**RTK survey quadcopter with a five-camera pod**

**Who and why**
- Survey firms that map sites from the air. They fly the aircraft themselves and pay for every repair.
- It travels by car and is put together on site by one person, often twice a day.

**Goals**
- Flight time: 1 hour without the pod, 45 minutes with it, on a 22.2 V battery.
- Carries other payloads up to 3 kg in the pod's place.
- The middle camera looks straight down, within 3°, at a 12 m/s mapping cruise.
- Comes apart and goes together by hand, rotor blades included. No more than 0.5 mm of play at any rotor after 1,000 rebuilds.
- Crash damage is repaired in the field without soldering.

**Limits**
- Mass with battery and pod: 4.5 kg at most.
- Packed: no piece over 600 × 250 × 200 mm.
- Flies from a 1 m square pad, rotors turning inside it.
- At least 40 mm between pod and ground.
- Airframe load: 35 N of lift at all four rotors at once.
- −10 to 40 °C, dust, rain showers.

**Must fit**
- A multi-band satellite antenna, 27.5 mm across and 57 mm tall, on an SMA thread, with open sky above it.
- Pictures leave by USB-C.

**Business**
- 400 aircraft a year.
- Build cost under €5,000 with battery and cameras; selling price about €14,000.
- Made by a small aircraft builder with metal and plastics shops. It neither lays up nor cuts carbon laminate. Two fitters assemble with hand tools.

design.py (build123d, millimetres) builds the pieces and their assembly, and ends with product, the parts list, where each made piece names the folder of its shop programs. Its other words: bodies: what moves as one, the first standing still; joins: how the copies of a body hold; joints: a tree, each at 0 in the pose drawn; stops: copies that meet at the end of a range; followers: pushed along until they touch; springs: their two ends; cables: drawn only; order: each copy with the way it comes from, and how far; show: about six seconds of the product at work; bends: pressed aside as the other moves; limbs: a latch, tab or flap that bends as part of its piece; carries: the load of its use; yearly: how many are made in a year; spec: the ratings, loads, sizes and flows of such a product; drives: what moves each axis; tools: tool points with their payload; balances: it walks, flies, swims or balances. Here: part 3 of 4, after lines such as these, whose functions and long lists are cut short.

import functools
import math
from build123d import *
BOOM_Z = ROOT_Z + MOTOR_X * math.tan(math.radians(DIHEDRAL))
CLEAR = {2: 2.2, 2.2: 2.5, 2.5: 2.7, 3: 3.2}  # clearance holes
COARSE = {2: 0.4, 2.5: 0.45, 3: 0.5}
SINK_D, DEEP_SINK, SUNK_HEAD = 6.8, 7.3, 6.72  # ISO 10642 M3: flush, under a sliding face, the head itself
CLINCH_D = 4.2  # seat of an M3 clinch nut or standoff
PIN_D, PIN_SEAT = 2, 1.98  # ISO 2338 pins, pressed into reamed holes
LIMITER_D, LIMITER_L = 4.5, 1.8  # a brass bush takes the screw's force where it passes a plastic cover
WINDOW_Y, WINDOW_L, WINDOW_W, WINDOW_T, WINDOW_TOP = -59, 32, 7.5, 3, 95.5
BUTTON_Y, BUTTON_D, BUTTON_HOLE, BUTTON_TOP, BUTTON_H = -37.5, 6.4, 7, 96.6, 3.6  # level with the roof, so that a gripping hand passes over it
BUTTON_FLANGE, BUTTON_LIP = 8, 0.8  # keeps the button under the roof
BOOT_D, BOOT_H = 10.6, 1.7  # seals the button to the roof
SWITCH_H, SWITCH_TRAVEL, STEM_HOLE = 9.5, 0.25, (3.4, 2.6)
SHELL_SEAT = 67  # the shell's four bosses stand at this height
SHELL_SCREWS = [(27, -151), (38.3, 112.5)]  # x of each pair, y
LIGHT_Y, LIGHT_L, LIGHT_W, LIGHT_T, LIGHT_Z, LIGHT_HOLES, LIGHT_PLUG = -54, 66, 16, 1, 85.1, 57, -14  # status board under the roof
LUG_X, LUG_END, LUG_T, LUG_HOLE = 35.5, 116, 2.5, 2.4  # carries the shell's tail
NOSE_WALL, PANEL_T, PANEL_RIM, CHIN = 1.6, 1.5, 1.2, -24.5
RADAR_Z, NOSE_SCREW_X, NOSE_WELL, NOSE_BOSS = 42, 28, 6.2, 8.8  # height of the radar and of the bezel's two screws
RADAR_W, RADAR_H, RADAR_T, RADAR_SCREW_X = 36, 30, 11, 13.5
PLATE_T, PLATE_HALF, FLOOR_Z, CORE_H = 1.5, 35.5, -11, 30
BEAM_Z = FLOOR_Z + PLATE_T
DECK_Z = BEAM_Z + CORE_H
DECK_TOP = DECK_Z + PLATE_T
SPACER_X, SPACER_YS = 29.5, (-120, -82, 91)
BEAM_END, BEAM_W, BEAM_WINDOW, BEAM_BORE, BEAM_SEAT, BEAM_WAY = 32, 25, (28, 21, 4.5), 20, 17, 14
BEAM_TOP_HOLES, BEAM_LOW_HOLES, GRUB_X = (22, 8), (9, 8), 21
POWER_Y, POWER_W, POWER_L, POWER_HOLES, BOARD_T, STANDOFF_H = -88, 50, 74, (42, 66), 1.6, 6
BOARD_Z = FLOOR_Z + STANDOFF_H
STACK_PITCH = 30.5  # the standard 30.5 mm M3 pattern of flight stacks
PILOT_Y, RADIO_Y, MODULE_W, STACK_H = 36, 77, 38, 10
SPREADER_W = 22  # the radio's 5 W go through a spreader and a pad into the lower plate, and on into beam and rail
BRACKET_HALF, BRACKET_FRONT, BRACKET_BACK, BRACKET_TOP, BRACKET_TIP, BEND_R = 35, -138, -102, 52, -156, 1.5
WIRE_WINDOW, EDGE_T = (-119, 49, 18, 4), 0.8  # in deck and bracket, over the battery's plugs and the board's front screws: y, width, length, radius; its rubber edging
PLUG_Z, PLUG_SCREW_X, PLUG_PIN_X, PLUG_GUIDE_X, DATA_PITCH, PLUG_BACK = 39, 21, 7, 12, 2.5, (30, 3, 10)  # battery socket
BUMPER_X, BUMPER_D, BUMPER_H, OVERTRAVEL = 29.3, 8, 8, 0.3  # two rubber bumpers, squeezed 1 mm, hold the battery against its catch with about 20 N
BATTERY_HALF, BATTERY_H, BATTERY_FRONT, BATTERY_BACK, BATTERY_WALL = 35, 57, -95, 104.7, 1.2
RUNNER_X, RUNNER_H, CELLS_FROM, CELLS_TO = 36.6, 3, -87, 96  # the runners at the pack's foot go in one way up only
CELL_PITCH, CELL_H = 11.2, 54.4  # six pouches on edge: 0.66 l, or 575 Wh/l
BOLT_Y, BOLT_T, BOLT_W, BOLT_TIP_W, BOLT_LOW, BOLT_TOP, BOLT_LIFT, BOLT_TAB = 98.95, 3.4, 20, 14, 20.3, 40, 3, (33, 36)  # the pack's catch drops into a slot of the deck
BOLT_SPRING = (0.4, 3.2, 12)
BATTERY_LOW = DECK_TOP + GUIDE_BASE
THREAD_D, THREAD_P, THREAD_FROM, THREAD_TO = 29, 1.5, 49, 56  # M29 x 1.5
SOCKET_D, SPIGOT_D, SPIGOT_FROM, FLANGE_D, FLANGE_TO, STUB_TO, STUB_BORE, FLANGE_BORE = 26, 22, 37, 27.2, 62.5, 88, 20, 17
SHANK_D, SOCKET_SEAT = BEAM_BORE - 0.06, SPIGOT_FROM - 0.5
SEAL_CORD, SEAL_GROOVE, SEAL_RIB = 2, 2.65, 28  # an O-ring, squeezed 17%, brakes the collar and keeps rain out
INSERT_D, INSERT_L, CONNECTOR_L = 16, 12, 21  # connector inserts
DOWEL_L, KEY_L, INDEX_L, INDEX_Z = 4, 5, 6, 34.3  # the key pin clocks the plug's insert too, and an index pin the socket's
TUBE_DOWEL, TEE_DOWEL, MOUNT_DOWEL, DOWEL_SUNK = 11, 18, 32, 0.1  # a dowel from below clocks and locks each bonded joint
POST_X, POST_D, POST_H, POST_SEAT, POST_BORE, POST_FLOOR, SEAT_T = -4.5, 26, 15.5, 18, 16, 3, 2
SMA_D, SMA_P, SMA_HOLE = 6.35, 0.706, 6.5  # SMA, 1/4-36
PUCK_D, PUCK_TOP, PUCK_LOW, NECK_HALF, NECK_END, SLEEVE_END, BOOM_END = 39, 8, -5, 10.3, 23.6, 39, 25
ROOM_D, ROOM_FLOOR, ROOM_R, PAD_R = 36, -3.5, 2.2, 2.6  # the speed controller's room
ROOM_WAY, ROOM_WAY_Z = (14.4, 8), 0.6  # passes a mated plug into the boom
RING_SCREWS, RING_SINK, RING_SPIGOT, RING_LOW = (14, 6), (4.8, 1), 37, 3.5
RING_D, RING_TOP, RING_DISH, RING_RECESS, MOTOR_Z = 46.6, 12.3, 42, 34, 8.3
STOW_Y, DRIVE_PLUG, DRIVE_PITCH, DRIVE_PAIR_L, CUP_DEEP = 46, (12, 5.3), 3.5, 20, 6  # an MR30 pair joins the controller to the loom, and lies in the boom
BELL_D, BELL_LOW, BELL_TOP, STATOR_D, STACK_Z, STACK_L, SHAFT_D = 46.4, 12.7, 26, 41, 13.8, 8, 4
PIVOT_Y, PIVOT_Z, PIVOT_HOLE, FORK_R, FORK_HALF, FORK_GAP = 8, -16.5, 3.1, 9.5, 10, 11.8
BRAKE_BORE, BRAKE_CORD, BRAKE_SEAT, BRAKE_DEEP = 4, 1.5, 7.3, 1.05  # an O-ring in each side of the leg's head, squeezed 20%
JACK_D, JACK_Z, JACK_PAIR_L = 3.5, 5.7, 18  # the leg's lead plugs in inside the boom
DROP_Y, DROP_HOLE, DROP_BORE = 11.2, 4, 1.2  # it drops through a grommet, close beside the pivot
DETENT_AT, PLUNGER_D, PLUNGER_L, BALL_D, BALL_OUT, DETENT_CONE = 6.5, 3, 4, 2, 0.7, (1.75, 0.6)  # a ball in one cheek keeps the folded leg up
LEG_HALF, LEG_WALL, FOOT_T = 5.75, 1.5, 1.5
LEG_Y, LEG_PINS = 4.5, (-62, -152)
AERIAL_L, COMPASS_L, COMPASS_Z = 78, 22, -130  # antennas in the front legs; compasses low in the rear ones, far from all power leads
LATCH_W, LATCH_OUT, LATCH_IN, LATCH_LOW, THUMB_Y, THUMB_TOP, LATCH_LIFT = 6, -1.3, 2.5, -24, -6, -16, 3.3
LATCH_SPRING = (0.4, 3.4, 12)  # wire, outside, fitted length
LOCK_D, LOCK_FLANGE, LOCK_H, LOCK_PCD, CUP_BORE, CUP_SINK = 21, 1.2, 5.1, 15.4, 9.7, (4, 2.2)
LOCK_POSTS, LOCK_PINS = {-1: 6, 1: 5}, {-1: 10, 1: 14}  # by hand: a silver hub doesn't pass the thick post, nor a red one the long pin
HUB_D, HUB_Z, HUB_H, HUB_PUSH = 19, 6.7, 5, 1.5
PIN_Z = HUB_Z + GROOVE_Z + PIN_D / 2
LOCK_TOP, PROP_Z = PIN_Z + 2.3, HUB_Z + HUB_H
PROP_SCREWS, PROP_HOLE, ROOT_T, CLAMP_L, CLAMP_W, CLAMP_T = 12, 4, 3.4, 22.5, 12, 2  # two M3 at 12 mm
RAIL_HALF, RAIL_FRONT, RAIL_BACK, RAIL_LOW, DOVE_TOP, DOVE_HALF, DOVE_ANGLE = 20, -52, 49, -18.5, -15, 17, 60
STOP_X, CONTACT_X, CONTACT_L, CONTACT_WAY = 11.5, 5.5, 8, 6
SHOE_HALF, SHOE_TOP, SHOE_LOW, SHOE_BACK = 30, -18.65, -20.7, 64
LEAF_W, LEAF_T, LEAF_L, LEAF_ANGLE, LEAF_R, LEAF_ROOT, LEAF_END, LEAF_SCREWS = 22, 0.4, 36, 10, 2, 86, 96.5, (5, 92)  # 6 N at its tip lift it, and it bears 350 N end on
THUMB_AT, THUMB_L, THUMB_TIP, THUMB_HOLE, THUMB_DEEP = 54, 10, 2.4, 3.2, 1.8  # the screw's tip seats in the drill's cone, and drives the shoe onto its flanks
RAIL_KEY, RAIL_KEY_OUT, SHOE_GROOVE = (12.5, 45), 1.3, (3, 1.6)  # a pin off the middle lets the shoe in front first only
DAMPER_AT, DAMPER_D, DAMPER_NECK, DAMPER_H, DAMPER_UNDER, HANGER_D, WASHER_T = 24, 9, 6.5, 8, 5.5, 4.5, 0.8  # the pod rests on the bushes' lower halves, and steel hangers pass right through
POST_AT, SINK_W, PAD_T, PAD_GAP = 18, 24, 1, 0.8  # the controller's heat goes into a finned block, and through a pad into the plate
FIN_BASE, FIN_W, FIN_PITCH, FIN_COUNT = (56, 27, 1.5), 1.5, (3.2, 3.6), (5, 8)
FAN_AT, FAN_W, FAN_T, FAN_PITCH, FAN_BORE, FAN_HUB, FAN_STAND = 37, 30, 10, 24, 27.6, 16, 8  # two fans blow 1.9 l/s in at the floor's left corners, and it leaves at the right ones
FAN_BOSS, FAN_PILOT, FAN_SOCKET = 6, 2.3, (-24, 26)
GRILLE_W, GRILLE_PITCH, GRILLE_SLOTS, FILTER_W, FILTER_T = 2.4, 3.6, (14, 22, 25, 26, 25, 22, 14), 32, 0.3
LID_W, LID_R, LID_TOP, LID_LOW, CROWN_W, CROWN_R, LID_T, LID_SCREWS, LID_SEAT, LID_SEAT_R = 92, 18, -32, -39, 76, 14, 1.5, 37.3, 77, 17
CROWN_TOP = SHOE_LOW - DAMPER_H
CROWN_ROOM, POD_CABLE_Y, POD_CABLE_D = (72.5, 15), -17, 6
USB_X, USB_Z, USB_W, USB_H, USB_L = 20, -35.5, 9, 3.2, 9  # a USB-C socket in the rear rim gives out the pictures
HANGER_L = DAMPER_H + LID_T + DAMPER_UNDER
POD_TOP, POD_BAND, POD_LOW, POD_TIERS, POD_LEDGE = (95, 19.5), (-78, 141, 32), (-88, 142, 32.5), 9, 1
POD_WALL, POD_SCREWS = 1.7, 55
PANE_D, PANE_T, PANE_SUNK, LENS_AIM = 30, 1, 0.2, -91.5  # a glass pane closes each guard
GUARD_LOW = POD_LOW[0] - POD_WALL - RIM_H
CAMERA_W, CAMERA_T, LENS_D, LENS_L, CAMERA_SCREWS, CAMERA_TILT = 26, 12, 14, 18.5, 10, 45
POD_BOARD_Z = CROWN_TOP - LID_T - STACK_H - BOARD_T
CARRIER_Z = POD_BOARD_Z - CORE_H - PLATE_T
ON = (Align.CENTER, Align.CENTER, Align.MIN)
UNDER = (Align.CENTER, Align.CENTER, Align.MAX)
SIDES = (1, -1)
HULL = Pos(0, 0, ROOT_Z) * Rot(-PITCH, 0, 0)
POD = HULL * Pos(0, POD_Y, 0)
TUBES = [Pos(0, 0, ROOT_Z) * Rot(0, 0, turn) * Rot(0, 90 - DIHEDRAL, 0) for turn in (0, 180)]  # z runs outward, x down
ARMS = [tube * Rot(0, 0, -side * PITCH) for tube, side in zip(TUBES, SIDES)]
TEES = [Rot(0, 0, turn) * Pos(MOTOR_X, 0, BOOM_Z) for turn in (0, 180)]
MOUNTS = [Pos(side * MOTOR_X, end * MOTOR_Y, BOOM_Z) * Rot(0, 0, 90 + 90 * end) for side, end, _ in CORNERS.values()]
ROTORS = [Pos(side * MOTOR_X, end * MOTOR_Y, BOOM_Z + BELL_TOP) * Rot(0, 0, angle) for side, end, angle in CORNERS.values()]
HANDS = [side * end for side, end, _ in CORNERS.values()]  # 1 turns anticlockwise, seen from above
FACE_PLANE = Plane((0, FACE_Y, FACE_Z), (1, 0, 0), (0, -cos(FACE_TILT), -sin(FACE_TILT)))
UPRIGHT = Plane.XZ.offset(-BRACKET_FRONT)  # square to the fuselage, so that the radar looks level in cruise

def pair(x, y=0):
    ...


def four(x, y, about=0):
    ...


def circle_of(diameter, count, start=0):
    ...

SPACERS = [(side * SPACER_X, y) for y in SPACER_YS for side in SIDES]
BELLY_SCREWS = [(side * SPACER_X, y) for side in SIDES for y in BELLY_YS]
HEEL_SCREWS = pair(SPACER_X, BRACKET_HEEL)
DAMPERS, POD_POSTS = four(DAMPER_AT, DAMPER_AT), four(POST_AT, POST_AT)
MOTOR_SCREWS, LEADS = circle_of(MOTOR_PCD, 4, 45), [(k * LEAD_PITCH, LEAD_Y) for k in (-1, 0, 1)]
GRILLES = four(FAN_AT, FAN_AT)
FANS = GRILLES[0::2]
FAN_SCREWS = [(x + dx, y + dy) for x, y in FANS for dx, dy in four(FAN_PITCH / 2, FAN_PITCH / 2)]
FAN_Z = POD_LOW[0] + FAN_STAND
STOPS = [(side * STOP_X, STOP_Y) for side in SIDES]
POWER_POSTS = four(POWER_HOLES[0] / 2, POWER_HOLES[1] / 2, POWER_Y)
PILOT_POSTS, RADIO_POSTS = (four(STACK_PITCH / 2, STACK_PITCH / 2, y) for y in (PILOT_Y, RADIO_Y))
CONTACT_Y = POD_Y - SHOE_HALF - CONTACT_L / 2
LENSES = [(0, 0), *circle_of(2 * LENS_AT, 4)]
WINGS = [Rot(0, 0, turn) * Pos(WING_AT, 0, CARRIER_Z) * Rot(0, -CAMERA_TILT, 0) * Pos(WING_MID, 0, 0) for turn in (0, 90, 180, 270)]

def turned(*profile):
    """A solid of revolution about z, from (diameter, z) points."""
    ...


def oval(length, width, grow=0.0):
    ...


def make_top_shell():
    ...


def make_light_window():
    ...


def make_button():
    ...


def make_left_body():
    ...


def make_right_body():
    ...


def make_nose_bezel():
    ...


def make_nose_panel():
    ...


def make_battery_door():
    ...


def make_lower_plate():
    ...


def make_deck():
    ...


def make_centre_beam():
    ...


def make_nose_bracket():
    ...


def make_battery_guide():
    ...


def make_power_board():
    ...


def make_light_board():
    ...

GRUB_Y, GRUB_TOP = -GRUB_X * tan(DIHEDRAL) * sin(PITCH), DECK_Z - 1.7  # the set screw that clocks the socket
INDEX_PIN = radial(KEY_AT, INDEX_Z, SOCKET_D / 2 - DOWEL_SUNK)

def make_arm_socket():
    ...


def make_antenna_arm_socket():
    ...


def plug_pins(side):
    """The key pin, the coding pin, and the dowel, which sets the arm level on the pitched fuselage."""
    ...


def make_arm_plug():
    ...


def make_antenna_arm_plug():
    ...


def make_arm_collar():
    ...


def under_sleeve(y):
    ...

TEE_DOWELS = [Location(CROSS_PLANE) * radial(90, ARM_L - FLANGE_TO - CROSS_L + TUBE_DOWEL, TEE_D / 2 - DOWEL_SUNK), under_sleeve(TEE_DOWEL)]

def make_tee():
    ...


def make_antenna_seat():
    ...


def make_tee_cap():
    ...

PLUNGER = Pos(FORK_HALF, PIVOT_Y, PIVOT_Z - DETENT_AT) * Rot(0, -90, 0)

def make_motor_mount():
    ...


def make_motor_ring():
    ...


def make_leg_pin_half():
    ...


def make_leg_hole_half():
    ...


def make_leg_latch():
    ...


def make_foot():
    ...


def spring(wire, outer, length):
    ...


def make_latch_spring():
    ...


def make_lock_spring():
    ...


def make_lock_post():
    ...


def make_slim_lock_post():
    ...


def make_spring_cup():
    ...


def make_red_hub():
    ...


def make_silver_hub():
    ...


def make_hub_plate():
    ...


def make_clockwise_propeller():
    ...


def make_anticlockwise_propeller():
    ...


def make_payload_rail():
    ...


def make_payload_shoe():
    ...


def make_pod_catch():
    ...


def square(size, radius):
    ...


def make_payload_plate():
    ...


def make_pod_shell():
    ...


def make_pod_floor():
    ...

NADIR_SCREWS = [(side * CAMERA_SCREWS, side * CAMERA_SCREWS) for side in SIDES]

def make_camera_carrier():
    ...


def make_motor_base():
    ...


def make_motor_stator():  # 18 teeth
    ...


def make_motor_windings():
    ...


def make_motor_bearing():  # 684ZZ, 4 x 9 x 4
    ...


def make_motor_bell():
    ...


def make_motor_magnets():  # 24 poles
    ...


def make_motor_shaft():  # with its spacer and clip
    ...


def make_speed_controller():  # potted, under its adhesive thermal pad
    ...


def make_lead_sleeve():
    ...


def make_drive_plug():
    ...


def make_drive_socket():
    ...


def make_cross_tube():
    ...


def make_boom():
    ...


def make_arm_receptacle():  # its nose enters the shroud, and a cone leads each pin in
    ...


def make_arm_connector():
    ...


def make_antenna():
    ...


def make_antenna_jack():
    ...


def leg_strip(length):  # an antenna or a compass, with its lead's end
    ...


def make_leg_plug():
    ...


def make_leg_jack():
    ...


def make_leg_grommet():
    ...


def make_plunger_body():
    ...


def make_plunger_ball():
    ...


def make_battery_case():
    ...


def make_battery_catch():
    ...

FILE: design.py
def make_battery_cells():  # six pouch cells, taped into a stack
    with BuildPart() as cells:
        with BuildSketch(Plane.XZ):
            with Locations((0, CELL_H / 2)), GridLocations(CELL_PITCH, 0, 6, 1):
                RectangleRounded(CELL_PITCH + 0.1, CELL_H, 3.5)
        extrude(amount=(CELLS_TO - CELLS_FROM - 0.5) / 2, both=True)
    return cells.part


def make_battery_board():
    with BuildPart() as board:
        Box(56, BOARD_T, 27, align=ON)
        with Locations((0, 1.3, 14)), GridLocations(9, 0, 5, 1):
            Box(6, 1.2, 8)
    return board.part

def make_battery_socket():
    aft, deep = (Align.CENTER, Align.MIN, Align.CENTER), BATTERY_FRONT - OVERTRAVEL - BRACKET_BACK
    with BuildPart() as socket:
        with Locations((0, BRACKET_BACK, PLUG_Z)):
            Box(2 * PLUG_SCREW_X + 8, 2, 14, align=aft)
            Box(PLUG_BACK[0] + 2, deep, 14, align=aft)
            Box(*PLUG_BACK, align=(Align.CENTER, Align.MAX, Align.CENTER))
            with GridLocations(2 * PLUG_PIN_X, 0, 2, 1):
                Box(1.2, deep + 7.8, 8, align=aft)
            with GridLocations(DATA_PITCH, 0, 3, 1):
                Box(0.6, deep + 5, 4, align=aft)  # the pack's current, charge and temperature
            with GridLocations(2 * PLUG_SCREW_X, 0, 2, 1):
                Cylinder(CLEAR[3] / 2, 6, rotation=(90, 0, 0), mode=Mode.SUBTRACT)
            with GridLocations(2 * PLUG_GUIDE_X, 0, 2, 1):
                Cylinder(1.53, 2 * deep, rotation=(90, 0, 0), mode=Mode.SUBTRACT)
    return socket.part


def make_bumper():
    return turned((0, 0), (BUMPER_D, 0), (BUMPER_D, BUMPER_H, 1), (0, BUMPER_H))


def make_window_edging():
    _, width, length, radius = WIRE_WINDOW
    with BuildPart() as edging:
        for z, high, over in ((0, 2 * PLATE_T, 0), (-EDGE_T, EDGE_T, 1.5), (2 * PLATE_T, EDGE_T, 1.5)):
            with BuildSketch(Plane.XY.offset(z)):
                RectangleRounded(width + 2 * over, length + 2 * over, radius + over)
                RectangleRounded(width - 2 * EDGE_T, length - 2 * EDGE_T, radius - EDGE_T, mode=Mode.SUBTRACT)
            extrude(amount=high)
    return edging.part


def module(can, height, hole=CLEAR[3]):
    """A board as sold, with its shield can and a socket at each side"""
    with BuildPart() as board:
        with BuildSketch():
            RectangleRounded(MODULE_W, MODULE_W, 3)
            with GridLocations(STACK_PITCH, STACK_PITCH, 2, 2):
                Circle(hole / 2, mode=Mode.SUBTRACT)
        extrude(amount=BOARD_T)
        with Locations((0, 0, BOARD_T)):
            Box(can, can, height, align=ON)
            with PolarLocations(MODULE_W / 2 - 2.5, 4):
                Box(4.5, 19, 4.2, align=ON)
    return board.part


def make_flight_controller():
    return module(22, 9, 4.2)


def make_radio():
    return module(22, 5)


def make_receiver():
    return module(22, 4)


CAMERA_PLUGS, USB_PLUG_Y, PLUG_H = [*circle_of(40, 4), (0, 0)], 26, 4


def make_camera_controller():  # the cameras plug in from below
    with BuildPart() as board:
        with BuildSketch():
            RectangleRounded(58, 58, 3)
            with Locations(*POD_POSTS):
                Circle(CLEAR[3] / 2, mode=Mode.SUBTRACT)
        extrude(amount=BOARD_T)
        with Locations((0, POD_CABLE_Y, BOARD_T), (0, USB_PLUG_Y, BOARD_T)):
            Box(9, 4.5, PLUG_H, align=ON)
        with Locations(*CAMERA_PLUGS):
            Box(8, 8, PLUG_H, align=UNDER)
        with Locations(*[(FAN_SOCKET[0], end * FAN_SOCKET[1]) for end in SIDES]):
            Box(4, 5, PLUG_H, align=UNDER)
    return board.part


def heat_layer(width, thickness):
    with BuildPart() as layer:
        Box(width, width, thickness, align=ON)
    return layer.part


def make_heat_block():  # a solid core between two fields of pin fins
    high, field = STACK_H - PAD_GAP, (FIN_COUNT[0] - 1) * FIN_PITCH[0] + FIN_W
    with BuildPart() as block:
        Box(SINK_W, SINK_W, high, align=ON)
        Box(*FIN_BASE, align=ON)
        with GridLocations(FIN_BASE[0] - field, 0, 2, 1), GridLocations(*FIN_PITCH, *FIN_COUNT):
            Box(FIN_W, FIN_W, high, align=ON)
    return block.part


def make_fan_frame():  # draws at z = 0, and blows up
    with BuildPart() as frame:
        with BuildSketch():
            RectangleRounded(FAN_W, FAN_W, 2.5)
            Circle(FAN_BORE / 2, mode=Mode.SUBTRACT)
            with GridLocations(FAN_PITCH, FAN_PITCH, 2, 2):
                Circle(CLEAR[3] / 2, mode=Mode.SUBTRACT)
        extrude(amount=FAN_T)
        with BuildSketch(Plane.XY.offset(FAN_T)):
            Circle(FAN_HUB / 2)
            with PolarLocations((FAN_HUB + FAN_BORE) / 4, 3, 180):
                Rectangle(7, 3.4)
        extrude(amount=-1.8)
        with Locations((0, 0, FAN_T)):
            Cylinder(1, FAN_T - 2, align=UNDER)
    return frame.part


def make_fan_rotor():
    low, high = 0.5, 7.3
    with BuildPart() as rotor:
        with Locations((0, 0, low + high / 2)):
            Cylinder(FAN_HUB / 2, high)
            with PolarLocations(FAN_HUB / 2 + 2.2, 7):
                Box(5.4, 7.5, 0.7, rotation=(45, 0, 0))  # flat blades
        with Locations((0, 0, 1.9)):
            Cylinder(1.03, high, align=ON, mode=Mode.SUBTRACT)
    return rotor.part


def make_dust_filter():
    with BuildPart() as mesh:
        with BuildSketch():
            RectangleRounded(FILTER_W, FILTER_W, 4)
            with GridLocations(3.9, 3.9, 7, 7):
                Rectangle(3.1, 3.1, mode=Mode.SUBTRACT)
        extrude(amount=-FILTER_T)
    return mesh.part


def make_usb_socket():
    with BuildPart() as socket:
        with BuildSketch(Plane.XZ):
            SlotOverall(USB_W, USB_H)
        extrude(amount=USB_L)
        with BuildSketch(Plane.XZ):
            SlotOverall(8.34, 2.56)  # USB Type-C
            Rectangle(6.7, 0.7, mode=Mode.SUBTRACT)
        extrude(amount=6.2, mode=Mode.SUBTRACT)
    return socket.part


def make_pane():
    return turned((0, 0), (PANE_D, 0), (PANE_D, PANE_T), (0, PANE_T))


def make_button_boot():
    neck = BUTTON_D - 0.3
    return turned((neck, 0), (7.6, 0), (7.6, 0.3), (BOOT_D, 0.3), (BOOT_D, BOOT_H), (BOOT_D - 1.8, BOOT_H), (BOOT_D - 1.8, 0.7), (neck, 0.7))


def make_grommet():
    return turned((3, 0), (6, 0), (6, 2), (4.2, 2), (4.2, 2 + BOARD_T), (6, 2 + BOARD_T), (6, 5), (3, 5))


def bush(bore, outside, length):
    return turned((bore, 0), (outside, 0), (outside, length), (bore, length))


def sleeve(hole, length):
    """Lines a hole where cables pass"""
    return bush(hole - 1.3, hole - 0.1, length)


def make_mount_sleeve():
    with BuildPart() as liner:
        extrude(oval(*ROOM_WAY, -0.1), BOOM_END - RING_SPIGOT / 2 + 0.5)
        extrude(oval(*ROOM_WAY, -1.1), BOOM_END - RING_SPIGOT / 2 + 0.5, mode=Mode.SUBTRACT)
    return liner.part


def make_pod_grommet():
    return turned((4, 1.5), (9, 1.5, 0.6), (9, 0), (POD_CABLE_D, 0), (POD_CABLE_D, -LID_T), (9, -LID_T), (9, -LID_T - 1.5, 0.6), (4, -LID_T - 1.5))


def make_radar():
    with BuildPart() as radar:
        with BuildSketch():
            RectangleRounded(RADAR_W, RADAR_H, 3)
        extrude(amount=RADAR_T)
        with Locations(*[(side * RADAR_SCREW_X, 0, RADAR_T) for side in SIDES]):
            CounterBoreHole(CLEAR[3] / 2, 3.1, RADAR_T - 2)
    return radar.part


def make_camera():  # lens toward -z
    with BuildPart() as camera:
        extrude(square(CAMERA_W, 2), -CAMERA_T)
        add(turned((0, -CAMERA_T), (LENS_D, -CAMERA_T), (LENS_D, -CAMERA_T - LENS_L), (LENS_D - 3, -CAMERA_T - LENS_L), (LENS_D - 5, 1.5 - CAMERA_T - LENS_L), (0, 0.5 - CAMERA_T - LENS_L)))
        with GridLocations(0, 2 * CAMERA_SCREWS - 2, 1, 2):
            Cylinder(1, 5, align=UNDER, mode=Mode.SUBTRACT)
        with Locations(*[(x, y, -CAMERA_T) for x, y in NADIR_SCREWS]):
            Cylinder(1, 5, align=ON, mode=Mode.SUBTRACT)
    return camera.part


def contact_block(height):
    with BuildPart() as block:
        Box(16, CONTACT_L, height, align=UNDER)
        with GridLocations(2 * CONTACT_X, 0, 2, 1):
            Cylinder(CLEAR[2] / 2, height, align=UNDER, mode=Mode.SUBTRACT)
    return block.part


def make_damper():
    low = -LID_T - DAMPER_UNDER
    return turned((HANGER_D, low), (DAMPER_D, low), (DAMPER_D, -LID_T), (DAMPER_NECK, -LID_T), (DAMPER_NECK, 0), (DAMPER_D, 0), (DAMPER_D, 1), (DAMPER_D - 1.5, DAMPER_H / 2), (DAMPER_D, DAMPER_H - 1), (DAMPER_D, DAMPER_H), (HANGER_D, DAMPER_H))


def make_switch_body():
    with BuildPart() as body:
        Box(6, 6, 3.5, align=ON)
        with GridLocations(0, 4.5, 1, 2):
            Box(9, 0.7, 0.3, align=ON)
        with Locations((0, 0, 2.45)):
            Cylinder(1.8, 2, align=ON, mode=Mode.SUBTRACT)
    return body.part


def make_switch_stem():
    return turned((0, 2.7), (3.5, 2.7), (3.5, SWITCH_H - 0.15), (3.2, SWITCH_H), (0, SWITCH_H))


# ---- Standard parts

@functools.cache
def screw(kind, d, length):
    head, high, key = {("ISO4762", 2): (3.8, 2, 1.5), ("ISO4762", 2.5): (4.5, 2.5, 2), ("ISO4762", 3): (5.5, 3, 2.5), ("ISO7380", 3): (5.7, 1.65, 2), ("ISO10642", 3): (SUNK_HEAD, 0, 2), ("ISO4026", 3): (3, 0, 1.5), ("TAPPING", 2.2): (4.2, 1.8, 0),
                       ("TAPPING", 2.9): (5.5, 2.4, 0)}[kind, d]
    tip = [(0, -length), (0.2 * d, -length), (d, 0.8 * d - length)] if kind == "TAPPING" else [(0, -length), (0.77 * d, -length), (d, 0.12 * d - length)]
    top = {"ISO4762": [(d, 0), (head, 0), (head, 0.9 * high), (0.92 * head, high)], "ISO7380": [(d, 0), (head, 0), (head, 0.25), (0.85 * head, 0.85), (0.5 * head, high)],
           "ISO10642": [(d, (d - head) / 2), (head, 0)], "ISO4026": [(d, 0)], "TAPPING": [(d, 0), (head, 0), (head, 0.56 * high), (0.66 * head, high)]}[kind]
    with BuildPart() as piece:
        add(turned(*tip, *top, (0, high)))
        with BuildSketch(Plane.XY.offset(high)):
            if key:
                RegularPolygon(key / 2, 6, major_radius=False)
            else:
                Rectangle(2.2, 0.5)
                Rectangle(0.5, 2.2)
        extrude(amount=-1.1, mode=Mode.SUBTRACT)
    return piece.part


def hexagon(flats, length, bore=3, stud=0):
    """A nut or a standoff."""
    with BuildPart() as piece:
        with BuildSketch():
            RegularPolygon(flats / 2, 6, major_radius=False)
        extrude(amount=length)
        with Locations((0, 0, length)):
            Cylinder(bore / 2, 7 if stud else length, align=UNDER, mode=Mode.SUBTRACT)
        if stud:
            Cylinder(bore / 2, stud, align=UNDER)
    return piece.part


def make_lock_nut():
    with BuildPart() as nut:
        add(hexagon(5.5, 2.4))
        add(turned((3, 2.4), (5.2, 2.4), (5.2, 3.6), (4.4, 4), (3, 4)))
    return nut.part


def o_ring(bore, cord):
    with BuildPart() as ring:
        Torus((bore + cord) / 2, cord / 2)
    return ring.part


def make_clinch_stud():
    return turned((0, 0), (3, 0), (3, 7.64), (2.3, 8), (0, 8))


def make_clinch_standoff():
    return turned((3, 0), (CLINCH_D, 0), (CLINCH_D, STANDOFF_H), (3, STANDOFF_H))


def make_clinch_nut():
    return turned((3, -0.9), (CLINCH_D, -0.9), (CLINCH_D, 0), (6.3, 0), (6.3, 1.5), (3, 1.5))


def pin(length):
    return turned((0, 0), (PIN_D - 0.4, 0), (PIN_D, 0.2), (PIN_D, length - 0.2), (PIN_D - 0.4, length), (0, length))


def make_thumb_screw():
    with BuildPart() as thumb:
        add(turned((0, -THUMB_L), (THUMB_TIP, -THUMB_L), (3, 0.3 - THUMB_L), (3, 0), (6, 0), (6, 5), (12, 5), (12, 7.5), (0, 7.5)))
        with Locations((0, 0, 6.25)), PolarLocations(6, 34):
            Box(0.6, 0.6, 2.5, rotation=(0, 0, 45), mode=Mode.SUBTRACT)
    return thumb.part


def copies(shape, places):
    return [place * shape for place in places]


def up(frames, spots, z):
    """Places on each frame, at these x and y."""
    return [frame * Pos(x, y, z) for frame in (frames if isinstance(frames, list) else [frames]) for x, y in spots]


def down(frames, spots, z):
    """The same, upside down: a screw that goes in from below."""
    return [place * Rot(180, 0, 0) for place in up(frames, spots, z)]


MIDDLE = [(0, 0)]
NOSE, NOSE_FACE = HULL * Location(UPRIGHT), HULL * Location(FACE_PLANE)
BACKPLATE = HULL * Pos(0, BRACKET_BACK, PLUG_Z) * Rot(-90, 0, 0)
ANTENNA = TEES[0] * Pos(POST_X, 0, POST_H)
PINS = [rotor * Rot(0, 0, 135 * hand) for rotor, hand in zip(ROTORS, HANDS)]
FRONT_MOUNTS, REAR_MOUNTS = MOUNTS[0::2], MOUNTS[1::2]
SWITCH = HULL * Pos(0, BUTTON_Y, LIGHT_Z + LIGHT_T)
NADIR = POD * Pos(0, 0, CARRIER_Z + PLATE_T + CAMERA_T)
LATCH_Y = (LATCH_OUT + LATCH_IN) / 2
THUMB_Z = DOVE_TOP + THUMB_DEEP + 0.3 * (THUMB_HOLE - THUMB_TIP) - THUMB_L  # its collar stays clear of the shoe
HANGER_LOW = SHOE_LOW - HANGER_L
KEY_PINS, CODE_PINS, PLUG_DOWELS = zip(*[[arm * place for place in plug_pins(side)] for arm, side in zip(ARMS, SIDES)])
LOCK_PIN_AT = [place * Pos(-LOCK_PINS[hand] / 2, 0, PIN_Z) * Rot(0, 90, 0) for place, hand in zip(PINS, HANDS)]
STRIP_AT = [(LEG_HALF - LEG_WALL - 0.4, LEG_Y)]


def in_booms(y, z):
    """A place at each mount, whose z points toward the tee."""
    return [mount * Pos(0, y, z) * Rot(-90, 0, 0) for mount in MOUNTS]


if __name__ == "__main__":
    assembly = Compound(children=[
        HULL * make_centre_beam(),  # Centre beam-1
        ARMS[0] * make_antenna_arm_socket(),  # Antenna arm socket-1
        ARMS[1] * make_arm_socket(),  # Arm socket-1
        *copies(pin(INDEX_L), [arm * INDEX_PIN for arm in ARMS]),  # Index pin
        *copies(screw("ISO4026", 3, 8), up(HULL, pair(GRUB_X, GRUB_Y), GRUB_TOP)),  # Socket set screw
        *copies(make_arm_receptacle(), up(ARMS, MIDDLE, SOCKET_SEAT)),  # Arm receptacle
        *copies(sleeve(BEAM_WAY, 11), up(ARMS, MIDDLE, SOCKET_SEAT - INSERT_L - 11)),  # Beam sleeve
        *copies(o_ring(SOCKET_D, SEAL_CORD), up(ARMS, MIDDLE, THREAD_FROM - SEAL_GROOVE / 2)),  # Collar seal
        HULL * Pos(0, 0, FLOOR_Z) * make_lower_plate(),  # Lower plate-1
        *copies(make_clinch_standoff(), up(HULL, POWER_POSTS + PILOT_POSTS + RADIO_POSTS, FLOOR_Z)),  # Clinch standoff
        *copies(make_clinch_stud(), up(HULL, SPACERS, FLOOR_Z)),  # Clinch stud
        HULL * make_payload_rail(),  # Payload rail-1
        HULL * Pos(*RAIL_KEY, DOVE_TOP - RAIL_KEY_OUT) * pin(KEY_L),  # Rail pin-1
        *copies(screw("ISO10642", 3, 10), down(HULL, four(*BEAM_LOW_HOLES), DOVE_TOP + (SINK_D - SUNK_HEAD) / 2)),  # Rail screw
        *copies(screw("ISO4762", 3, 10), down(HULL, STOPS, DOVE_TOP)),  # Stop screw
        *copies(make_lock_nut(), up(HULL, STOPS, BEAM_Z)),  # Stop nut
        HULL * Pos(0, CONTACT_Y, DOVE_TOP) * sleeve(CONTACT_WAY, 7),  # Belly sleeve-1
        HULL * Pos(0, CONTACT_Y, DOVE_TOP) * contact_block(9),  # Payload contacts-1
        *copies(screw("ISO4762", 2, 12), down(HULL, pair(CONTACT_X, CONTACT_Y), DOVE_TOP - 9)),  # Contact screw
        HULL * Pos(0, POWER_Y, BOARD_Z) * make_power_board(),  # Power board-1
        HULL * Pos(0, PILOT_Y, BOARD_Z + 2) * make_flight_controller(),  # Flight controller-1
        *copies(make_grommet(), up(HULL, PILOT_POSTS, BOARD_Z)),  # Grommet
        *copies(screw("ISO7380", 3, 10), up(HULL, PILOT_POSTS, BOARD_Z + 5)),  # Controller screw
        HULL * Pos(0, RADIO_Y, BOARD_Z) * make_radio(),  # Radio-1
        HULL * Pos(0, RADIO_Y, BEAM_Z + PAD_GAP) * heat_layer(SPREADER_W, BOARD_Z - BEAM_Z - PAD_GAP),  # Radio spreader-1
        HULL * Pos(0, RADIO_Y, BEAM_Z) * heat_layer(SPREADER_W, PAD_T),  # Radio pad-1
        *copies(hexagon(5.5, STACK_H, stud=5), up(HULL, RADIO_POSTS, BOARD_Z + BOARD_T) + up(POD, POD_POSTS, POD_BOARD_Z + BOARD_T)),  # Stack standoff
        HULL * Pos(0, RADIO_Y, BOARD_Z + BOARD_T + STACK_H) * make_receiver(),  # RTK receiver-1
        *copies(screw("ISO7380", 3, 6), up(HULL, POWER_POSTS, BOARD_Z + BOARD_T) + up(HULL, RADIO_POSTS, BOARD_Z + 2 * BOARD_T + STACK_H)),  # Board screw
        *copies(hexagon(5.5, CORE_H), up(HULL, SPACERS, BEAM_Z) + up(POD, POD_POSTS, CARRIER_Z + PLATE_T)),  # Spacer
        HULL * Pos(0, 0, DECK_Z) * make_deck(),  # Deck-1
        *copies(screw("ISO7380", 3, 6), up(HULL, four(*BEAM_TOP_HOLES), DECK_TOP)),  # Deck screw
        *copies(make_battery_guide(), [HULL * Pos(0, (SPACER_YS[1] + SPACER_YS[2]) / 2, DECK_TOP) * Rot(0, 0, turn) for turn in (0, 180)]),  # Battery guide
        *copies(screw("ISO10642", 3, 10), up(HULL, SPACERS[2:], BATTERY_LOW - (DEEP_SINK - SUNK_HEAD) / 2)),  # Guide screw
        HULL * make_nose_bracket(),  # Nose bracket-1
        *copies(make_clinch_nut(), down(NOSE, pair(NOSE_SCREW_X, RADAR_Z) + pair(RADAR_SCREW_X, RADAR_Z), -PLATE_T) + down(BACKPLATE, pair(PLUG_SCREW_X), -PLATE_T) + up(HULL, BELLY_SCREWS + pair(*LEAF_SCREWS), BEAM_Z) + down(HULL, HEEL_SCREWS, DECK_Z)),  # Clinch nut
        HULL * make_pod_catch(),  # Pod catch-1
        *copies(screw("ISO7380", 3, 5), down(HULL, pair(*LEAF_SCREWS), FLOOR_Z - LEAF_T)),  # Catch screw
        *copies(screw("ISO7380", 3, 10), up(HULL, SPACERS[:2], DECK_TOP + PLATE_T)),  # Bracket screw
        *copies(screw("ISO7380", 3, 10), up(HULL, HEEL_SCREWS, DECK_TOP + PLATE_T)),  # Heel screw, thread lock
        HULL * make_battery_socket(),  # Battery socket-1
        *copies(make_bumper(), up(BACKPLATE, pair(BUMPER_X), 0)),  # Battery bumper
        HULL * Pos(0, WIRE_WINDOW[0], DECK_Z) * make_window_edging(),  # Window edging-1
        NOSE * Pos(0, RADAR_Z, 0) * make_radar(),  # Radar-1
        *copies(screw("ISO7380", 3, 6), up(BACKPLATE, pair(PLUG_SCREW_X), 2) + up(NOSE, pair(RADAR_SCREW_X, RADAR_Z), 2) + up(NOSE, pair(NOSE_SCREW_X, RADAR_Z), LIMITER_L)),  # Nose screw
        HULL * make_left_body(),  # Left body-1
        HULL * make_right_body(),  # Right body-1
        HULL * make_battery_door(),  # Battery door-1
        *copies(bush(CLEAR[3], LIMITER_D, LIMITER_L), down(HULL, BELLY_SCREWS, FLOOR_Z) + up(NOSE, pair(NOSE_SCREW_X, RADAR_Z), 0)),  # Limiter
        *copies(screw("ISO7380", 3, 6), down(HULL, BELLY_SCREWS, FLOOR_Z - LIMITER_L)),  # Belly screw
        HULL * make_top_shell(),  # Top shell-1
        HULL * Pos(0, WINDOW_Y, WINDOW_TOP) * Rot(4, 0, 0) * Pos(0, 0, -WINDOW_T) * make_light_window(),  # Light window-1
        HULL * Pos(0, LIGHT_Y, LIGHT_Z) * make_light_board(),  # Light board-1
        SWITCH * make_switch_body(),  # Switch body-1
        SWITCH * make_switch_stem(),  # Switch stem-1
        HULL * Pos(0, BUTTON_Y, BUTTON_TOP - BUTTON_H) * make_button(),  # Button-1
        HULL * Pos(0, BUTTON_Y, BUTTON_TOP - BUTTON_H + BUTTON_LIP) * make_button_boot(),  # Button boot-1
        *copies(screw("TAPPING", 2.2, 6.5), down(HULL, [(0, LIGHT_Y + end * LIGHT_HOLES / 2) for end in SIDES], LIGHT_Z)),  # Light screw
        *copies(screw("TAPPING", 2.2, 6.5), down(HULL, pair(*SHELL_SCREWS[0]), SHELL_SEAT - PLATE_T)),  # Shell screw
        *copies(screw("TAPPING", 2.2, 8), down(HULL, pair(*SHELL_SCREWS[1]), SHELL_SEAT - LUG_T - 0.03) + down(POD, four(POD_SCREWS, POD_SCREWS), POD_LOW[0] - POD_WALL)),  # Cover screw
        HULL * make_nose_bezel(),  # Nose bezel-1
        NOSE_FACE * Pos(0, 0, -PANEL_T) * make_nose_panel(),  # Nose panel-1
        HULL * make_battery_case(),  # Battery case-1
        HULL * Pos(0, (CELLS_FROM + CELLS_TO) / 2, BATTERY_LOW + BATTERY_WALL) * make_battery_cells(),  # Battery cells-1
        HULL * Pos(0, BATTERY_FRONT + BATTERY_WALL + BOARD_T / 2, PLUG_Z + 10) * make_battery_board(),  # Battery board-1
        HULL * make_battery_catch(),  # Battery catch-1
        HULL * Pos(0, BOLT_Y, BOLT_TOP) * spring(*BOLT_SPRING),  # Catch spring-1
        ARMS[0] * make_antenna_arm_plug(),  # Antenna arm plug-1
        ARMS[1] * make_arm_plug(),  # Arm plug-1
        *copies(pin(KEY_L), KEY_PINS),  # Key pin
        *copies(pin(DOWEL_L), CODE_PINS),  # Coding pin
        *copies(make_arm_connector(), up(ARMS, MIDDLE, SPIGOT_FROM)),  # Arm connector
        *copies(make_arm_collar(), ARMS),  # Arm collar
        *copies(make_cross_tube(), up(TUBES, MIDDLE, FLANGE_TO)),  # Cross tube
        *copies(make_tee(), TEES),  # Tee
        *copies(make_boom(), TEES),  # Boom
        *copies(pin(DOWEL_L), [*PLUG_DOWELS, *[tee * place for place in TEE_DOWELS for tee in TEES], *[mount * under_sleeve(MOUNT_DOWEL) for mount in MOUNTS]]),  # Dowel
        ANTENNA * Pos(0, 0, -SEAT_T) * make_antenna_seat(),  # Antenna seat-1
        ANTENNA * Pos(0, 0, -SEAT_T) * make_antenna_jack(),  # Antenna jack-1
        ANTENNA * hexagon(8, 2, SMA_D),  # Jack nut-1
        ANTENNA * make_antenna(),  # Satellite antenna-1
        TEES[1] * Pos(POST_X, 0, POST_H - SEAT_T) * make_tee_cap(),  # Tee cap-1
        *copies(make_motor_mount(), MOUNTS),  # Motor mount
        *copies(make_leg_jack(), in_booms(STOW_Y, JACK_Z)),  # Leg jack
        *copies(make_leg_plug(), in_booms(STOW_Y, JACK_Z)),  # Leg plug
        *copies(make_leg_grommet(), up(MOUNTS, [(0, DROP_Y)], ROOM_FLOOR)),  # Leg grommet
        *copies(make_drive_socket(), in_booms(STOW_Y, ROOM_WAY_Z)),  # Drive socket
        *copies(make_drive_plug(), in_booms(STOW_Y, ROOM_WAY_Z)),  # Drive plug
        *copies(make_plunger_body(), [mount * PLUNGER for mount in MOUNTS]),  # Plunger body
        *copies(make_plunger_ball(), [mount * PLUNGER * Pos(0, 0, PLUNGER_L + BALL_OUT - BALL_D / 2) for mount in MOUNTS]),  # Plunger ball
        *copies(make_speed_controller(), up(MOUNTS, MIDDLE, RING_LOW)),  # Speed controller
        *copies(make_mount_sleeve(), in_booms(RING_SPIGOT / 2, ROOM_WAY_Z)),  # Mount sleeve
        *copies(make_motor_ring(), MOUNTS),  # Motor ring
        *copies(make_lead_sleeve(), up(MOUNTS, MIDDLE, RING_LOW)),  # Lead sleeve
        *copies(screw("ISO4762", 2.5, 12), down(MOUNTS, four(*RING_SCREWS), PUCK_LOW + RING_SINK[1])),  # Ring screw
        *copies(make_motor_base(), MOUNTS),  # Motor base
        *copies(make_motor_stator(), MOUNTS),  # Motor stator
        *copies(make_motor_windings(), MOUNTS),  # Motor windings
        *copies(make_motor_bearing(), [mount * Pos(0, 0, z) for mount in MOUNTS for z in (MOTOR_Z + 1.45, STACK_Z + STACK_L - 4)]),  # Motor bearing
        *copies(make_motor_bell(), PINS),  # Motor bell
        *copies(make_motor_magnets(), PINS),  # Motor magnets
        *copies(make_motor_shaft(), PINS),  # Motor shaft
        *copies(screw("ISO7380", 3, 6), down(MOUNTS, MOTOR_SCREWS, MOTOR_Z - 3)),  # Motor screw
        *copies(make_lock_post(), PINS[:2]),  # Lock post
        *copies(make_slim_lock_post(), PINS[2:]),  # Slim lock post
        *copies(pin(LOCK_PINS[-1]), LOCK_PIN_AT[:2]),  # Lock pin
        *copies(pin(LOCK_PINS[1]), LOCK_PIN_AT[2:]),  # Long lock pin
        *copies(make_spring_cup(), PINS),  # Spring cup
        *copies(screw("ISO4762", 2, 6), up(PINS, circle_of(LOCK_PCD, 4, 45), LOCK_H - CUP_SINK[1])),  # Lock screw
        *copies(make_lock_spring(), up(PINS, MIDDLE, LOCK_FLANGE)),  # Lock spring
        *copies(make_red_hub(), up(ROTORS[:2], MIDDLE, HUB_Z)),  # Red hub
        *copies(make_silver_hub(), up(ROTORS[2:], MIDDLE, HUB_Z)),  # Silver hub
        *copies(make_clockwise_propeller(), up(ROTORS[:2], MIDDLE, PROP_Z + ROOT_T / 2)),  # Clockwise propeller
        *copies(make_anticlockwise_propeller(), up(ROTORS[2:], MIDDLE, PROP_Z + ROOT_T / 2)),  # Anticlockwise propeller

        *copies(make_hub_plate(), up(ROTORS[:2], MIDDLE, PROP_Z + ROOT_T)),  # Red hub plate
        *copies(make_hub_plate(), up(ROTORS[2:], MIDDLE, PROP_Z + ROOT_T)),  # Silver hub plate
        *copies(screw("ISO4762", 3, 10), up(ROTORS, pair(PROP_SCREWS / 2), PROP_Z + ROOT_T + CLAMP_T)),  # Propeller screw
        *copies(make_leg_pin_half(), MOUNTS),  # Leg pin half
        *copies(make_leg_hole_half(), MOUNTS),  # Leg hole half
        *copies(make_leg_latch(), MOUNTS),  # Leg latch
        *copies(make_latch_spring(), up(MOUNTS, [(0, LATCH_Y)], LATCH_LOW - LATCH_SPRING[2])),  # Latch spring
        *copies(leg_strip(AERIAL_L), up(FRONT_MOUNTS, STRIP_AT, sum(LEG_PINS) / 2)),  # Leg antenna
        *copies(leg_strip(COMPASS_L), up(REAR_MOUNTS, STRIP_AT, COMPASS_Z)),  # Leg compass
        *copies(make_foot(), up(FRONT_MOUNTS, [(0, LEG_Y)], -BOOM_Z)),  # Red foot
        *copies(make_foot(), up(REAR_MOUNTS, [(0, LEG_Y)], -BOOM_Z)),  # Black foot
        *copies(screw("ISO7380", 3, 20), [mount * Pos(-FORK_HALF, PIVOT_Y, PIVOT_Z) * Rot(0, -90, 0) for mount in MOUNTS]),  # Pivot screw
        *copies(o_ring(BRAKE_BORE, BRAKE_CORD), [mount * Pos(side * (LEG_HALF - BRAKE_DEEP + FORK_GAP / 2) / 2, PIVOT_Y, PIVOT_Z) * Rot(0, 90, 0) for mount in MOUNTS for side in SIDES]),  # Friction ring
        POD * make_payload_shoe(),  # Payload shoe-1
        POD * Pos(0, CONTACT_L / 2 - SHOE_HALF, SHOE_LOW) * contact_block(3.3),  # Pod contacts-1
        *copies(screw("ISO4762", 2, 8), down(POD, pair(CONTACT_X, CONTACT_L / 2 - SHOE_HALF), SHOE_LOW - 3.3)),  # Shoe screw
        POD * Pos(0, THUMB_AT, THUMB_Z) * Rot(180, 0, 0) * make_thumb_screw(),  # Thumb screw-1
        *copies(make_damper(), up(POD, DAMPERS, CROWN_TOP)),  # Damper
        *copies(bush(3, HANGER_D, HANGER_L), up(POD, DAMPERS, HANGER_LOW)),  # Hanger
        *copies(bush(CLEAR[3], 9, WASHER_T), down(POD, DAMPERS, HANGER_LOW)),  # Hanger washer
        *copies(screw("ISO7380", 3, 6), up(POD, DAMPERS, SHOE_TOP) + down(POD, DAMPERS, HANGER_LOW - WASHER_T)),  # Hanger screw
        POD * make_payload_plate(),  # Payload plate-1
        POD * Pos(0, POD_CABLE_Y, CROWN_TOP) * make_pod_grommet(),  # Pod grommet-1
        POD * Pos(0, 0, POD_BOARD_Z) * make_camera_controller(),  # Camera controller-1
        POD * Pos(0, 0, POD_BOARD_Z + BOARD_T) * make_heat_block(),  # Heat block-1
        POD * Pos(0, 0, CROWN_TOP - LID_T - PAD_T) * heat_layer(SINK_W, PAD_T),  # Thermal pad-1
        POD * Pos(USB_X, LID_W / 2, USB_Z) * make_usb_socket(),  # Data socket-1
        POD * make_camera_carrier(),  # Camera carrier-1
        *copies(make_camera(), [POD * wing for wing in WINGS] + [NADIR]),  # Camera
        *copies(screw("ISO4762", 2, 5), up([POD * wing for wing in WINGS], [(0, end * (CAMERA_SCREWS - 1)) for end in SIDES], PLATE_T) + down(POD, NADIR_SCREWS, CARRIER_Z)),  # Camera screw
        *copies(screw("ISO7380", 3, 6), down(POD, POD_POSTS, CARRIER_Z) + up(POD, POD_POSTS, CROWN_TOP)),  # Carrier screw
        POD * make_pod_shell(),  # Pod shell-1
        *copies(screw("TAPPING", 2.2, 13), up(POD, four(LID_SCREWS, LID_SCREWS), LID_TOP)),  # Lid screw
        POD * make_pod_floor(),  # Pod floor-1
        *copies(make_pane(), up(POD, LENSES, GUARD_LOW + PANE_SUNK)),  # Pane
        *copies(make_fan_frame(), up(POD, FANS, FAN_Z)),  # Fan frame
        *copies(make_fan_rotor(), up(POD, FANS, FAN_Z)),  # Fan rotor
        *copies(screw("TAPPING", 2.9, 16), up(POD, FAN_SCREWS, FAN_Z + FAN_T)),  # Fan screw
        *copies(make_dust_filter(), up(POD, GRILLES, POD_LOW[0] - POD_WALL)),  # Dust filter
    ])


# ---- The product

FORE, AFT, ABOVE, BELOW, LEFT, RIGHT = (0, -1, 0), (0, 1, 0), (0, 0, 1), (0, 0, -1), (1, 0, 0), (-1, 0, 0)
SIDE_NAMES = ("left", "right")
COLLAR_TURNS, LEG_FOLD, DOOR_OPEN, EAR_BEND, THUMB_TURNS, LEAF_LIFT = 24, 90, 180, 8, 5, 5


def spot(frame, *point):
    return [round(v, 3) for v in (frame * Pos(*point)).position]


def way(frame, direction):
    return [round(v, 6) for v in ((frame * Pos(*direction)).position - frame.position).normalized()]


def named(piece, *numbers):
    return [f"{piece}-{n}" for n in numbers]


def batch(piece, k, count):
    """The copies of the k-th corner or arm, counted from 0."""
    return named(piece, *range(k * count + 1, (k + 1) * count + 1))


def arm_of(side):
    return f"{SIDE_NAMES[SIDES.index(side)]} arm"


def made(folder, material, finish, **words):
    return {"folder": folder, "material": material, "finish": finish, **words}


def bought(name, material, finish, grams, *threads, **words):
    return {"bought": name, "material": material, "finish": finish, "grams": grams, **({"threads": list(threads)} if threads else {}), **words}


def black(name):
    return {"bought": name, "finish": "blackened steel"}


def thread(male, d, x, y, start, end, pitch=None):
    return {"male": male, "d": d, "pitch": pitch or COARSE[d], "from": [x, y, start], "to": [x, y, end]}


def bright(name):
    return {"bought": name, "finish": "stainless steel"}


def put(copy, frame=None, direction=None, travel=30, **words):
    step = {"put": [copy] if isinstance(copy, str) else copy, **words}
    return {**step, "from": way(frame, direction), "travel": travel} if frame else step


def stow(pieces, mount, drop=0):
    """A mated pair is laid in the mount's room and pushed into the boom."""
    moves = [(0, 0, -drop)] * bool(drop) + [(0, -STOW_Y - DRIVE_PAIR_L / 2, 0), (0, 0, 20)]
    return put(pieces, path=[spot(Rot(*mount.orientation), *move) for move in moves])


def group(name, *steps):
    return {"group": name, "steps": list(steps)}


def route(frame, *stations, body="frame"):
    """A cable's points, each with the way that it runs there."""
    return [[body, spot(frame, *point), way(frame, direction)] for point, direction in stations]


def cable(d, colour, *routes):
    return {"d": d, "finish": f"{colour} rubber", "through": [station for part in routes for station in part]}


AL, HARD_AL, SHEET_AL, NYLON, SPRING_STRIP = "aluminium 6061-T6", "aluminium 7075-T6", "aluminium 5052-H32", "PA6-GF30", "stainless spring steel 301"
WHITE, BLACK, ANODISED, RED = "#e8eaee plastic", "#17181a plastic", "#17181a anodised aluminium", "#c0202a anodised aluminium"
MOTOR = "brushless outrunner motor 4108, 400 rpm/V, 22.2 V, 26 A"
BATTERY = "smart lithium battery 6S 22.2 V 17 Ah 120 A, semi-solid cells, with protection, switch, fuse, thermistor and a sprung catch"
TACT = "sealed tactile switch 6 x 6 x 9.5, IP67, surface mount, 3.5 N"
BALL_PLUNGER = "press-in ball plunger 3 x 4, ball 2, 3 to 4.5 N"
CONTROLLER = "five-channel camera controller with storage, two fan outputs and a pin-fin heat sink, 12 V 12 W"
RADIO = "data and video radio module 2.4 GHz with heat spreader, 12 V 5 W"
FAN = "axial fan 30 x 30 x 10, 12 V 0.8 W, 7 m3/h"
DRIVE_PAIR = "MR30 keyed in-line plug and socket, three poles, 30 A peak"
LEG_PAIR = "miniature in-line plug and jack 3.5 x 18, insulated, snap-on, coaxial or four-pole"

PIECES = {
    "Top shell": made("top_shell", "ASA", WHITE),
    "Left body": made("left_body", "PC-ABS", BLACK),
    "Right body": made("right_body", "PC-ABS", BLACK),
    "Nose bezel": made("nose_bezel", "PC-ABS", BLACK),
    "Nose panel": made("nose_panel", "acrylic", "#0b0b0d plastic"),
    "Battery door": made("battery_door", "PC-ABS", BLACK),
    "Light window": made("light_window", "acrylic", "clear"),
    "Button": made("button", "acetal (POM)", WHITE),
    "Lower plate": made("lower_plate", AL, ANODISED),
    "Deck": made("deck", AL, ANODISED),
    "Centre beam": made("centre_beam", AL, "aluminium"),
    "Nose bracket": made("nose_bracket", SHEET_AL, "aluminium"),
    "Battery guide": made("battery_guide", "aluminium 6063-T6", ANODISED),
    "Power board": made("power_board", "FR4", "green plastic"),
    "Light board": made("light_board", "FR4", "green plastic"),
    **{name: made(folder, HARD_AL, "aluminium", threads=[thread(True, THREAD_D, 0, 0, THREAD_TO, THREAD_FROM, THREAD_P)]) for name, folder in (("Arm socket", "arm_socket"), ("Antenna arm socket", "antenna_arm_socket"))},
    "Arm plug": made("arm_plug", HARD_AL, "aluminium"),
    "Antenna arm plug": made("antenna_arm_plug", HARD_AL, "aluminium"),
    "Arm collar": made("arm_collar", HARD_AL, "aluminium", threads=[thread(False, THREAD_D, 0, 0, THREAD_FROM, THREAD_TO, THREAD_P)]),
    "Tee": made("tee", AL, ANODISED),
    "Antenna seat": made("antenna_seat", AL, ANODISED),
    "Tee cap": made("tee_cap", AL, ANODISED),
    "Motor mount": made("motor_mount", AL, ANODISED),
    "Motor ring": made("motor_ring", AL, "#1646a8 anodised aluminium"),
    "Lock post": made("lock_post", "stainless steel 303", "stainless steel"),
    "Slim lock post": made("slim_lock_post", "stainless steel 303", "stainless steel"),
    "Spring cup": made("spring_cup", AL, ANODISED),
    "Lock spring": made("lock_spring", "stainless steel 304", "stainless steel"),
    "Red hub": made("red_hub", HARD_AL, RED),
    "Silver hub": made("silver_hub", HARD_AL, "aluminium"),
    "Red hub plate": made("hub_plate", AL, RED),
    "Silver hub plate": made("hub_plate", AL, "aluminium"),
    "Clockwise propeller": made("clockwise_propeller", NYLON, "#232428 plastic"),
    "Anticlockwise propeller": made("anticlockwise_propeller", NYLON, "#232428 plastic"),
    "Leg pin half": made("leg_pin_half", NYLON, BLACK),
    "Leg hole half": made("leg_hole_half", NYLON, BLACK),
    "Leg latch": made("leg_latch", AL, RED),
    "Latch spring": made("latch_spring", "stainless steel 304", "stainless steel"),
    "Red foot": made("foot", "rubber EPDM", "#c8321e rubber"),
    "Black foot": made("foot", "rubber EPDM", "black rubber"),
    "Payload rail": made("payload_rail", AL, ANODISED),
    "Payload shoe": made("payload_shoe", AL, ANODISED),
    "Pod catch": made("pod_catch", SPRING_STRIP, "stainless steel", flexible=True),
    "Payload plate": made("payload_plate", AL, "aluminium"),
    "Camera carrier": made("camera_carrier", SHEET_AL, "aluminium"),
    "Pod shell": made("pod_shell", "ASA", WHITE),
    "Pod floor": made("pod_floor", "ASA", BLACK),
    "Cross tube": bought("carbon fibre tube 25 x 23, cut to length and drilled", "carbon fibre", "#1d1e21 plastic", 18),
    "Boom": bought("carbon fibre tube 18 x 16, cut to length, slotted and drilled", "carbon fibre", "#1d1e21 plastic", 35),
    "Motor base": bought(MOTOR, "aluminium", ANODISED, 7, *[thread(False, 3, x, y, MOTOR_Z, MOTOR_Z + 3.3) for x, y in MOTOR_SCREWS]),
    "Motor stator": bought(MOTOR, "steel", "steel", 35),
    "Motor windings": bought(MOTOR, "copper", "copper", 22),
    "Motor bearing": bought(MOTOR, "steel", "steel", 1),
    "Motor bell": bought(MOTOR, "steel", ANODISED, 27, *[thread(False, 2, x, y, 0, -3.7) for x, y in circle_of(LOCK_PCD, 4, 45)]),
    "Motor magnets": bought(MOTOR, "steel", "steel", 10),
    "Motor shaft": bought(MOTOR, "steel", "steel", 2),
    "Speed controller": bought("potted brushless speed controller 40 A, 6S, IP67, with solder eyes for the motor and an adhesive thermal pad", "FR4", BLACK, 11),
    "Drive plug": bought(DRIVE_PAIR, "PA6", "#d8b11c plastic", 1.1),
    "Drive socket": bought(DRIVE_PAIR, "PA6", "#d8b11c plastic", 1.1),
    "Arm receptacle": bought("keyed hybrid receptacle insert 16 mm, removable crimp contacts: 2 x 60 A, 2 coax, 6 signals", "PBT-GF30", BLACK, 5),
    "Arm connector": bought("keyed hybrid plug insert 16 mm, shrouded, removable crimp contacts: 2 x 60 A, 2 coax, 6 signals", "PBT-GF30", BLACK, 5),
    "Satellite antenna": bought("multi-band GNSS helix antenna 27.5 x 57, SMA", "ABS", BLACK, 19, thread(False, SMA_D, 0, 0, 3, 10, SMA_P)),
    "Antenna jack": bought("SMA bulkhead jack", "brass", "gold", 3, thread(True, SMA_D, 0, 0, 11, 0, SMA_P)),
    "Jack nut": bought("SMA nut 1/4-36", "brass", "gold", 0.4, thread(False, SMA_D, 0, 0, 0, 2, SMA_P)),
    "Leg antenna": bought("adhesive strip dipole antenna 2.4 GHz", "FR4", "green plastic", 1),
    "Leg compass": bought("adhesive strip compass module 5 V 0.05 W", "FR4", "green plastic", 0.5),
    "Leg jack": bought(LEG_PAIR, "PA6", BLACK, 0.3),
    "Leg plug": bought(LEG_PAIR, "PA6", BLACK, 0.3),
    "Leg grommet": bought("slit rubber grommet for a 4 mm hole, bore 1.2, 1.5 mm panel", "rubber", "black rubber", 0.06),
    "Plunger body": bought(BALL_PLUNGER, "steel", "blackened steel", 0.15),
    "Plunger ball": bought(BALL_PLUNGER, "steel", "steel", 0.03),
    "Battery case": bought(BATTERY, "PC-ABS", BLACK, 95),
    "Battery cells": bought(BATTERY, "aluminium", "aluminium", 1480),
    "Battery board": bought(BATTERY, "FR4", "green plastic", 25),
    "Battery catch": bought(BATTERY, NYLON, "#55585e plastic", 1.8),
    "Catch spring": bought(BATTERY, "stainless steel", "stainless steel", 0.1),
    "Battery socket": bought("blade battery socket 120 A with three data blades, panel mount", "PBT-GF30", BLACK, 14),
    "Battery bumper": bought("adhesive rubber bumper 8 x 8, EPDM, 40 Shore A", "rubber EPDM", "black rubber", 0.45),
    "Window edging": bought("rubber edge strip for a 3 mm panel, cut to length", "rubber", "black rubber", 0.8),
    "Flight controller": bought("flight controller 5 V, with two IMUs and barometer", "FR4", "#24262b plastic", 24),
    "Grommet": bought("silicone damping grommet M3", "silicone", "#2a62c8 rubber", 0.1),
    "Radio": bought(RADIO, "FR4", "#24262b plastic", 20),
    "Radio spreader": bought(RADIO, "aluminium", "aluminium", 4.8),
    "Radio pad": bought("adhesive thermal gap pad 22 x 22 x 1, 3 W/mK", "silicone", "grey rubber", 1.3),
    "RTK receiver": bought("multi-band RTK receiver module 5 V 1 W", "FR4", "#24262b plastic", 14),
    "Radar": bought("obstacle radar module 24 GHz, 5 V 1.5 W", "PC", BLACK, 16),
    "Switch body": bought(TACT, "PA6", BLACK, 0.2),
    "Switch stem": bought(TACT, "PA6", BLACK, 0.05),
    "Button boot": bought("EPDM sealing boot for a 6.4 mm button", "rubber EPDM", "grey rubber", 0.1),
    "Payload contacts": bought("spring contact block, 8 pins, 3 A", "PBT-GF30", BLACK, 2),
    "Pod contacts": bought("target contact block, 8 pads, 3 A", "PBT-GF30", BLACK, 1),
    "Damper": bought("silicone gel damping bush 9 x 15 for a 6.5 mm hole, 3 N/mm", "silicone", "black rubber", 0.7),
    "Hanger": bought("stainless round spacer M3 x 15, threaded, outside 4.5", "stainless steel", "stainless steel", 1.2, thread(False, 3, 0, 0, 0, HANGER_L)),
    "Hanger washer": bought("large or penny washer ISO7093 M3, 9 x 0.8, zinc steel", "mild steel", "zinc steel", 0.35),
    "Camera controller": bought(CONTROLLER, "FR4", "#24262b plastic", 31),
    "Heat block": bought(CONTROLLER, "aluminium", "aluminium", 22),
    "Fan frame": bought(FAN, "PBT-GF30", BLACK, 5.2),
    "Fan rotor": bought(FAN, "PBT-GF30", BLACK, 3.6),
    "Dust filter": bought("air filter mesh 32 x 32, 60% open, with an adhesive rim", "PA6", BLACK, 0.15),
    "Thermal pad": bought("adhesive thermal gap pad 24 x 24 x 1, 3 W/mK", "silicone", "grey rubber", 1.5),
    "Data socket": bought("sealed USB-C socket IP67, with lead", "stainless steel", "stainless steel", 1),
    "Pane": bought("coated optical glass window 30 x 1", "glass", "clear", 1.8),
    "Camera": bought("mapping camera module 24 MP with lens, 5 V 2 W", "aluminium", ANODISED, 28, *[thread(False, 2, 0, end * (CAMERA_SCREWS - 1), 0, -5) for end in SIDES],
                     *[thread(False, 2, x, y, -CAMERA_T, 5 - CAMERA_T) for x, y in NADIR_SCREWS]),
    "Spacer": bought("aluminium hexagon spacer M3 x 30, 5.5 across flats, threaded", "aluminium", "aluminium", 1.8, thread(False, 3, 0, 0, 0, CORE_H)),
    "Stack standoff": bought("aluminium hexagon standoff M3 x 10, male and female", "aluminium", "aluminium", 0.7, thread(False, 3, 0, 0, STACK_H, STACK_H - 7), thread(True, 3, 0, 0, -5, 0)),
    "Thumb screw": bought("knurled thumb screw M3 x 10, with collar, head 12 x 7.5, with a nylon locking patch", "steel", "steel", 3.7, thread(True, 3, 0, 0, -THUMB_L, 0)),
    "Clinch standoff": {"bought": "STANDOFF M3x6"},
    "Clinch nut": {"bought": "CLINCH M3"},
    "Clinch stud": {"bought": "STUD M3x8"},
    "Limiter": bought("knurled brass compression limiter 3.2 x 4.5 x 1.8", "brass", "brass", 0.12),
    "Stop nut": {"bought": "ISO10511 M3"},
    "Friction ring": {"bought": "ORING 4x1.5"},
    "Collar seal": {"bought": "ORING 26x2"},
    "Pod grommet": bought("rubber grommet for a 6 mm hole, 6 x 4, 1.5 mm panel", "rubber", "black rubber", 0.23),
    **{name: bought(f"rubber cable sleeve for a hole of {hole} mm, cut to length", "rubber", "black rubber", grams) for name, hole, grams in (("Beam sleeve", BEAM_WAY, 0.3), ("Belly sleeve", CONTACT_WAY, 0.1))},
    "Mount sleeve": bought("rubber cable sleeve for a hole of 12 mm, cut to length", "rubber", "black rubber", 0.15),  # it lies oval in its slot
    "Lead sleeve": bought("silicone three-wire seal for 1.6 mm leads in an 11 x 4 slot", "silicone", "black rubber", 0.2),
